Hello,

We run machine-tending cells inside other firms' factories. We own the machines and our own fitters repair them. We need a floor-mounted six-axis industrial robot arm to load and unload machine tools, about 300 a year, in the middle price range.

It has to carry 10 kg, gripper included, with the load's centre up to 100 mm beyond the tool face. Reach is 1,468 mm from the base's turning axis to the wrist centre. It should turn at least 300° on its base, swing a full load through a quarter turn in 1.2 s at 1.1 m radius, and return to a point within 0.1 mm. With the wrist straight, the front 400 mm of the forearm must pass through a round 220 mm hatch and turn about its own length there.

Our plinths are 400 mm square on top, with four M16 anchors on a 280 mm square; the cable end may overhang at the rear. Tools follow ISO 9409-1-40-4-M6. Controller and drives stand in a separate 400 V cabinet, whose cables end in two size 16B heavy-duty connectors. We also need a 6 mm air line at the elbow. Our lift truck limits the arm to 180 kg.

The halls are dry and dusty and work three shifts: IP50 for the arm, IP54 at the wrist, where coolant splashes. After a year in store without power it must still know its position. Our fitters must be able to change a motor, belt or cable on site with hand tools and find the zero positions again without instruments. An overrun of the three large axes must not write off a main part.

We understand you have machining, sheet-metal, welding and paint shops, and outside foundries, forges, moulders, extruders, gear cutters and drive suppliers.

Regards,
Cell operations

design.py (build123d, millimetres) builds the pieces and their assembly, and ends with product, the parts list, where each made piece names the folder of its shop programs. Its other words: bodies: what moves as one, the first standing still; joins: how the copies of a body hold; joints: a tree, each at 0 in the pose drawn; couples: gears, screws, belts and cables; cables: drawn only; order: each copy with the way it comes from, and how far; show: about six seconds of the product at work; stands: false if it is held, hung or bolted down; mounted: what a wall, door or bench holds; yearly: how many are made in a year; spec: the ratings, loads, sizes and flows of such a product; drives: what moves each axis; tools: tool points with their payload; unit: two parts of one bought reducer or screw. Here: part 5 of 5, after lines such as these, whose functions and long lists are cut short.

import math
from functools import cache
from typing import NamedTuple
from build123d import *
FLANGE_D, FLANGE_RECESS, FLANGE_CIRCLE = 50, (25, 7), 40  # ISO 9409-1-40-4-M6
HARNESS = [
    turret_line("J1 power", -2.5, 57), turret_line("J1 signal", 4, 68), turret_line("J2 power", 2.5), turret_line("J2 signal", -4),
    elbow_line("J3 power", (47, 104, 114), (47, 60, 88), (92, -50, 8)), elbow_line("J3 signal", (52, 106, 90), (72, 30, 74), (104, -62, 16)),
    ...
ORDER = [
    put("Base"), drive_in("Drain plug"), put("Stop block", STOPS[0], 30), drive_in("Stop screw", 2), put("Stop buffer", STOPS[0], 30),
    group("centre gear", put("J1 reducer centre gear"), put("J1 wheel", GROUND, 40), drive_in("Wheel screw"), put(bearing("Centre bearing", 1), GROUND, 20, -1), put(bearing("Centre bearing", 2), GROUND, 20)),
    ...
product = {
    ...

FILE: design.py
    # The cabinet, with its six drives, 24 V supply, safety relay and stop buttons, is left out. A stop cuts the drives and the brake rail; the cabinet also fuses every rail that it feeds.
    # Motor rails, from the drives through the power connector: J1 and J2 400 V, 4.5 A (13.5 peak), 8 mm cables of 1.5 mm2; J3 230 V, 4.2 A (12.6 peak), 7 mm cable of 1 mm2;
    #   J4 230 V, 2.5 A (7.5 peak), J5 and J6 230 V, 1.6 A (4.8 peak), 6 mm cables of 0.5 mm2. Each has three phases, earth and the brake pair, and ends in the motor's power plug.
    #   The cables of J5 and J6 part at four M12 plugs on the wing lid, so that the forearm and the J4 belt come off without the harness. No power plug fits an encoder's socket, or the other way round.
    # Brake rail: 24 V, 3 A in all, one relay output of the cabinet for each brake.
    # Encoder rail: 5 V, 0.6 A from the drives' encoder inputs through the signal connector; a 5 mm screened cable of three pairs (supply, data, battery) to each encoder plug.
    # Backup rail: 3.6 V, 0.3 mA from two cells, each behind a diode, and 100 ohms against a short, to the signal connector, where the six battery pairs are bridged.
    # Earth: 2.5 mm2 leads from the power connector to studs of their own on the connector plate, the box, the base and the upper arm, all masked from the paint;
    #   and through each motor's earth core to the turret, the elbow and the fork.
    # Air: a 6 mm tube from the base to the union on the elbow. There is no fan.
    "cables": HARNESS,
    "order": ORDER,
    "show": [
        {"move": {"J1": -70, "J2": -55, "J3": -20, "J5": 50}, "seconds": 1.3},
        {"move": {"J2": -75, "J3": -10, "J5": 62, "J6": 180}, "seconds": 0.7},
        {"move": {"J2": -30, "J3": -5, "J5": 40}, "seconds": 0.7},
        {"move": {"J1": 100, "J2": -50, "J3": 15, "J4": 120, "J5": 130, "J6": -180}, "seconds": 1.9},
        {"move": {"J1": 0, "J2": 0, "J3": 0, "J4": 0, "J5": 0, "J6": 0}, "seconds": 1.6},
    ],
    "stands": False,
    "mounted": ["Base-1"],
    "spec": {"grams": 140000, "volts": 400, "watts": 4450, "ip": 50, "mates": [["Tool flange-1", f"PCD {FLANGE_CIRCLE}"]]},
}
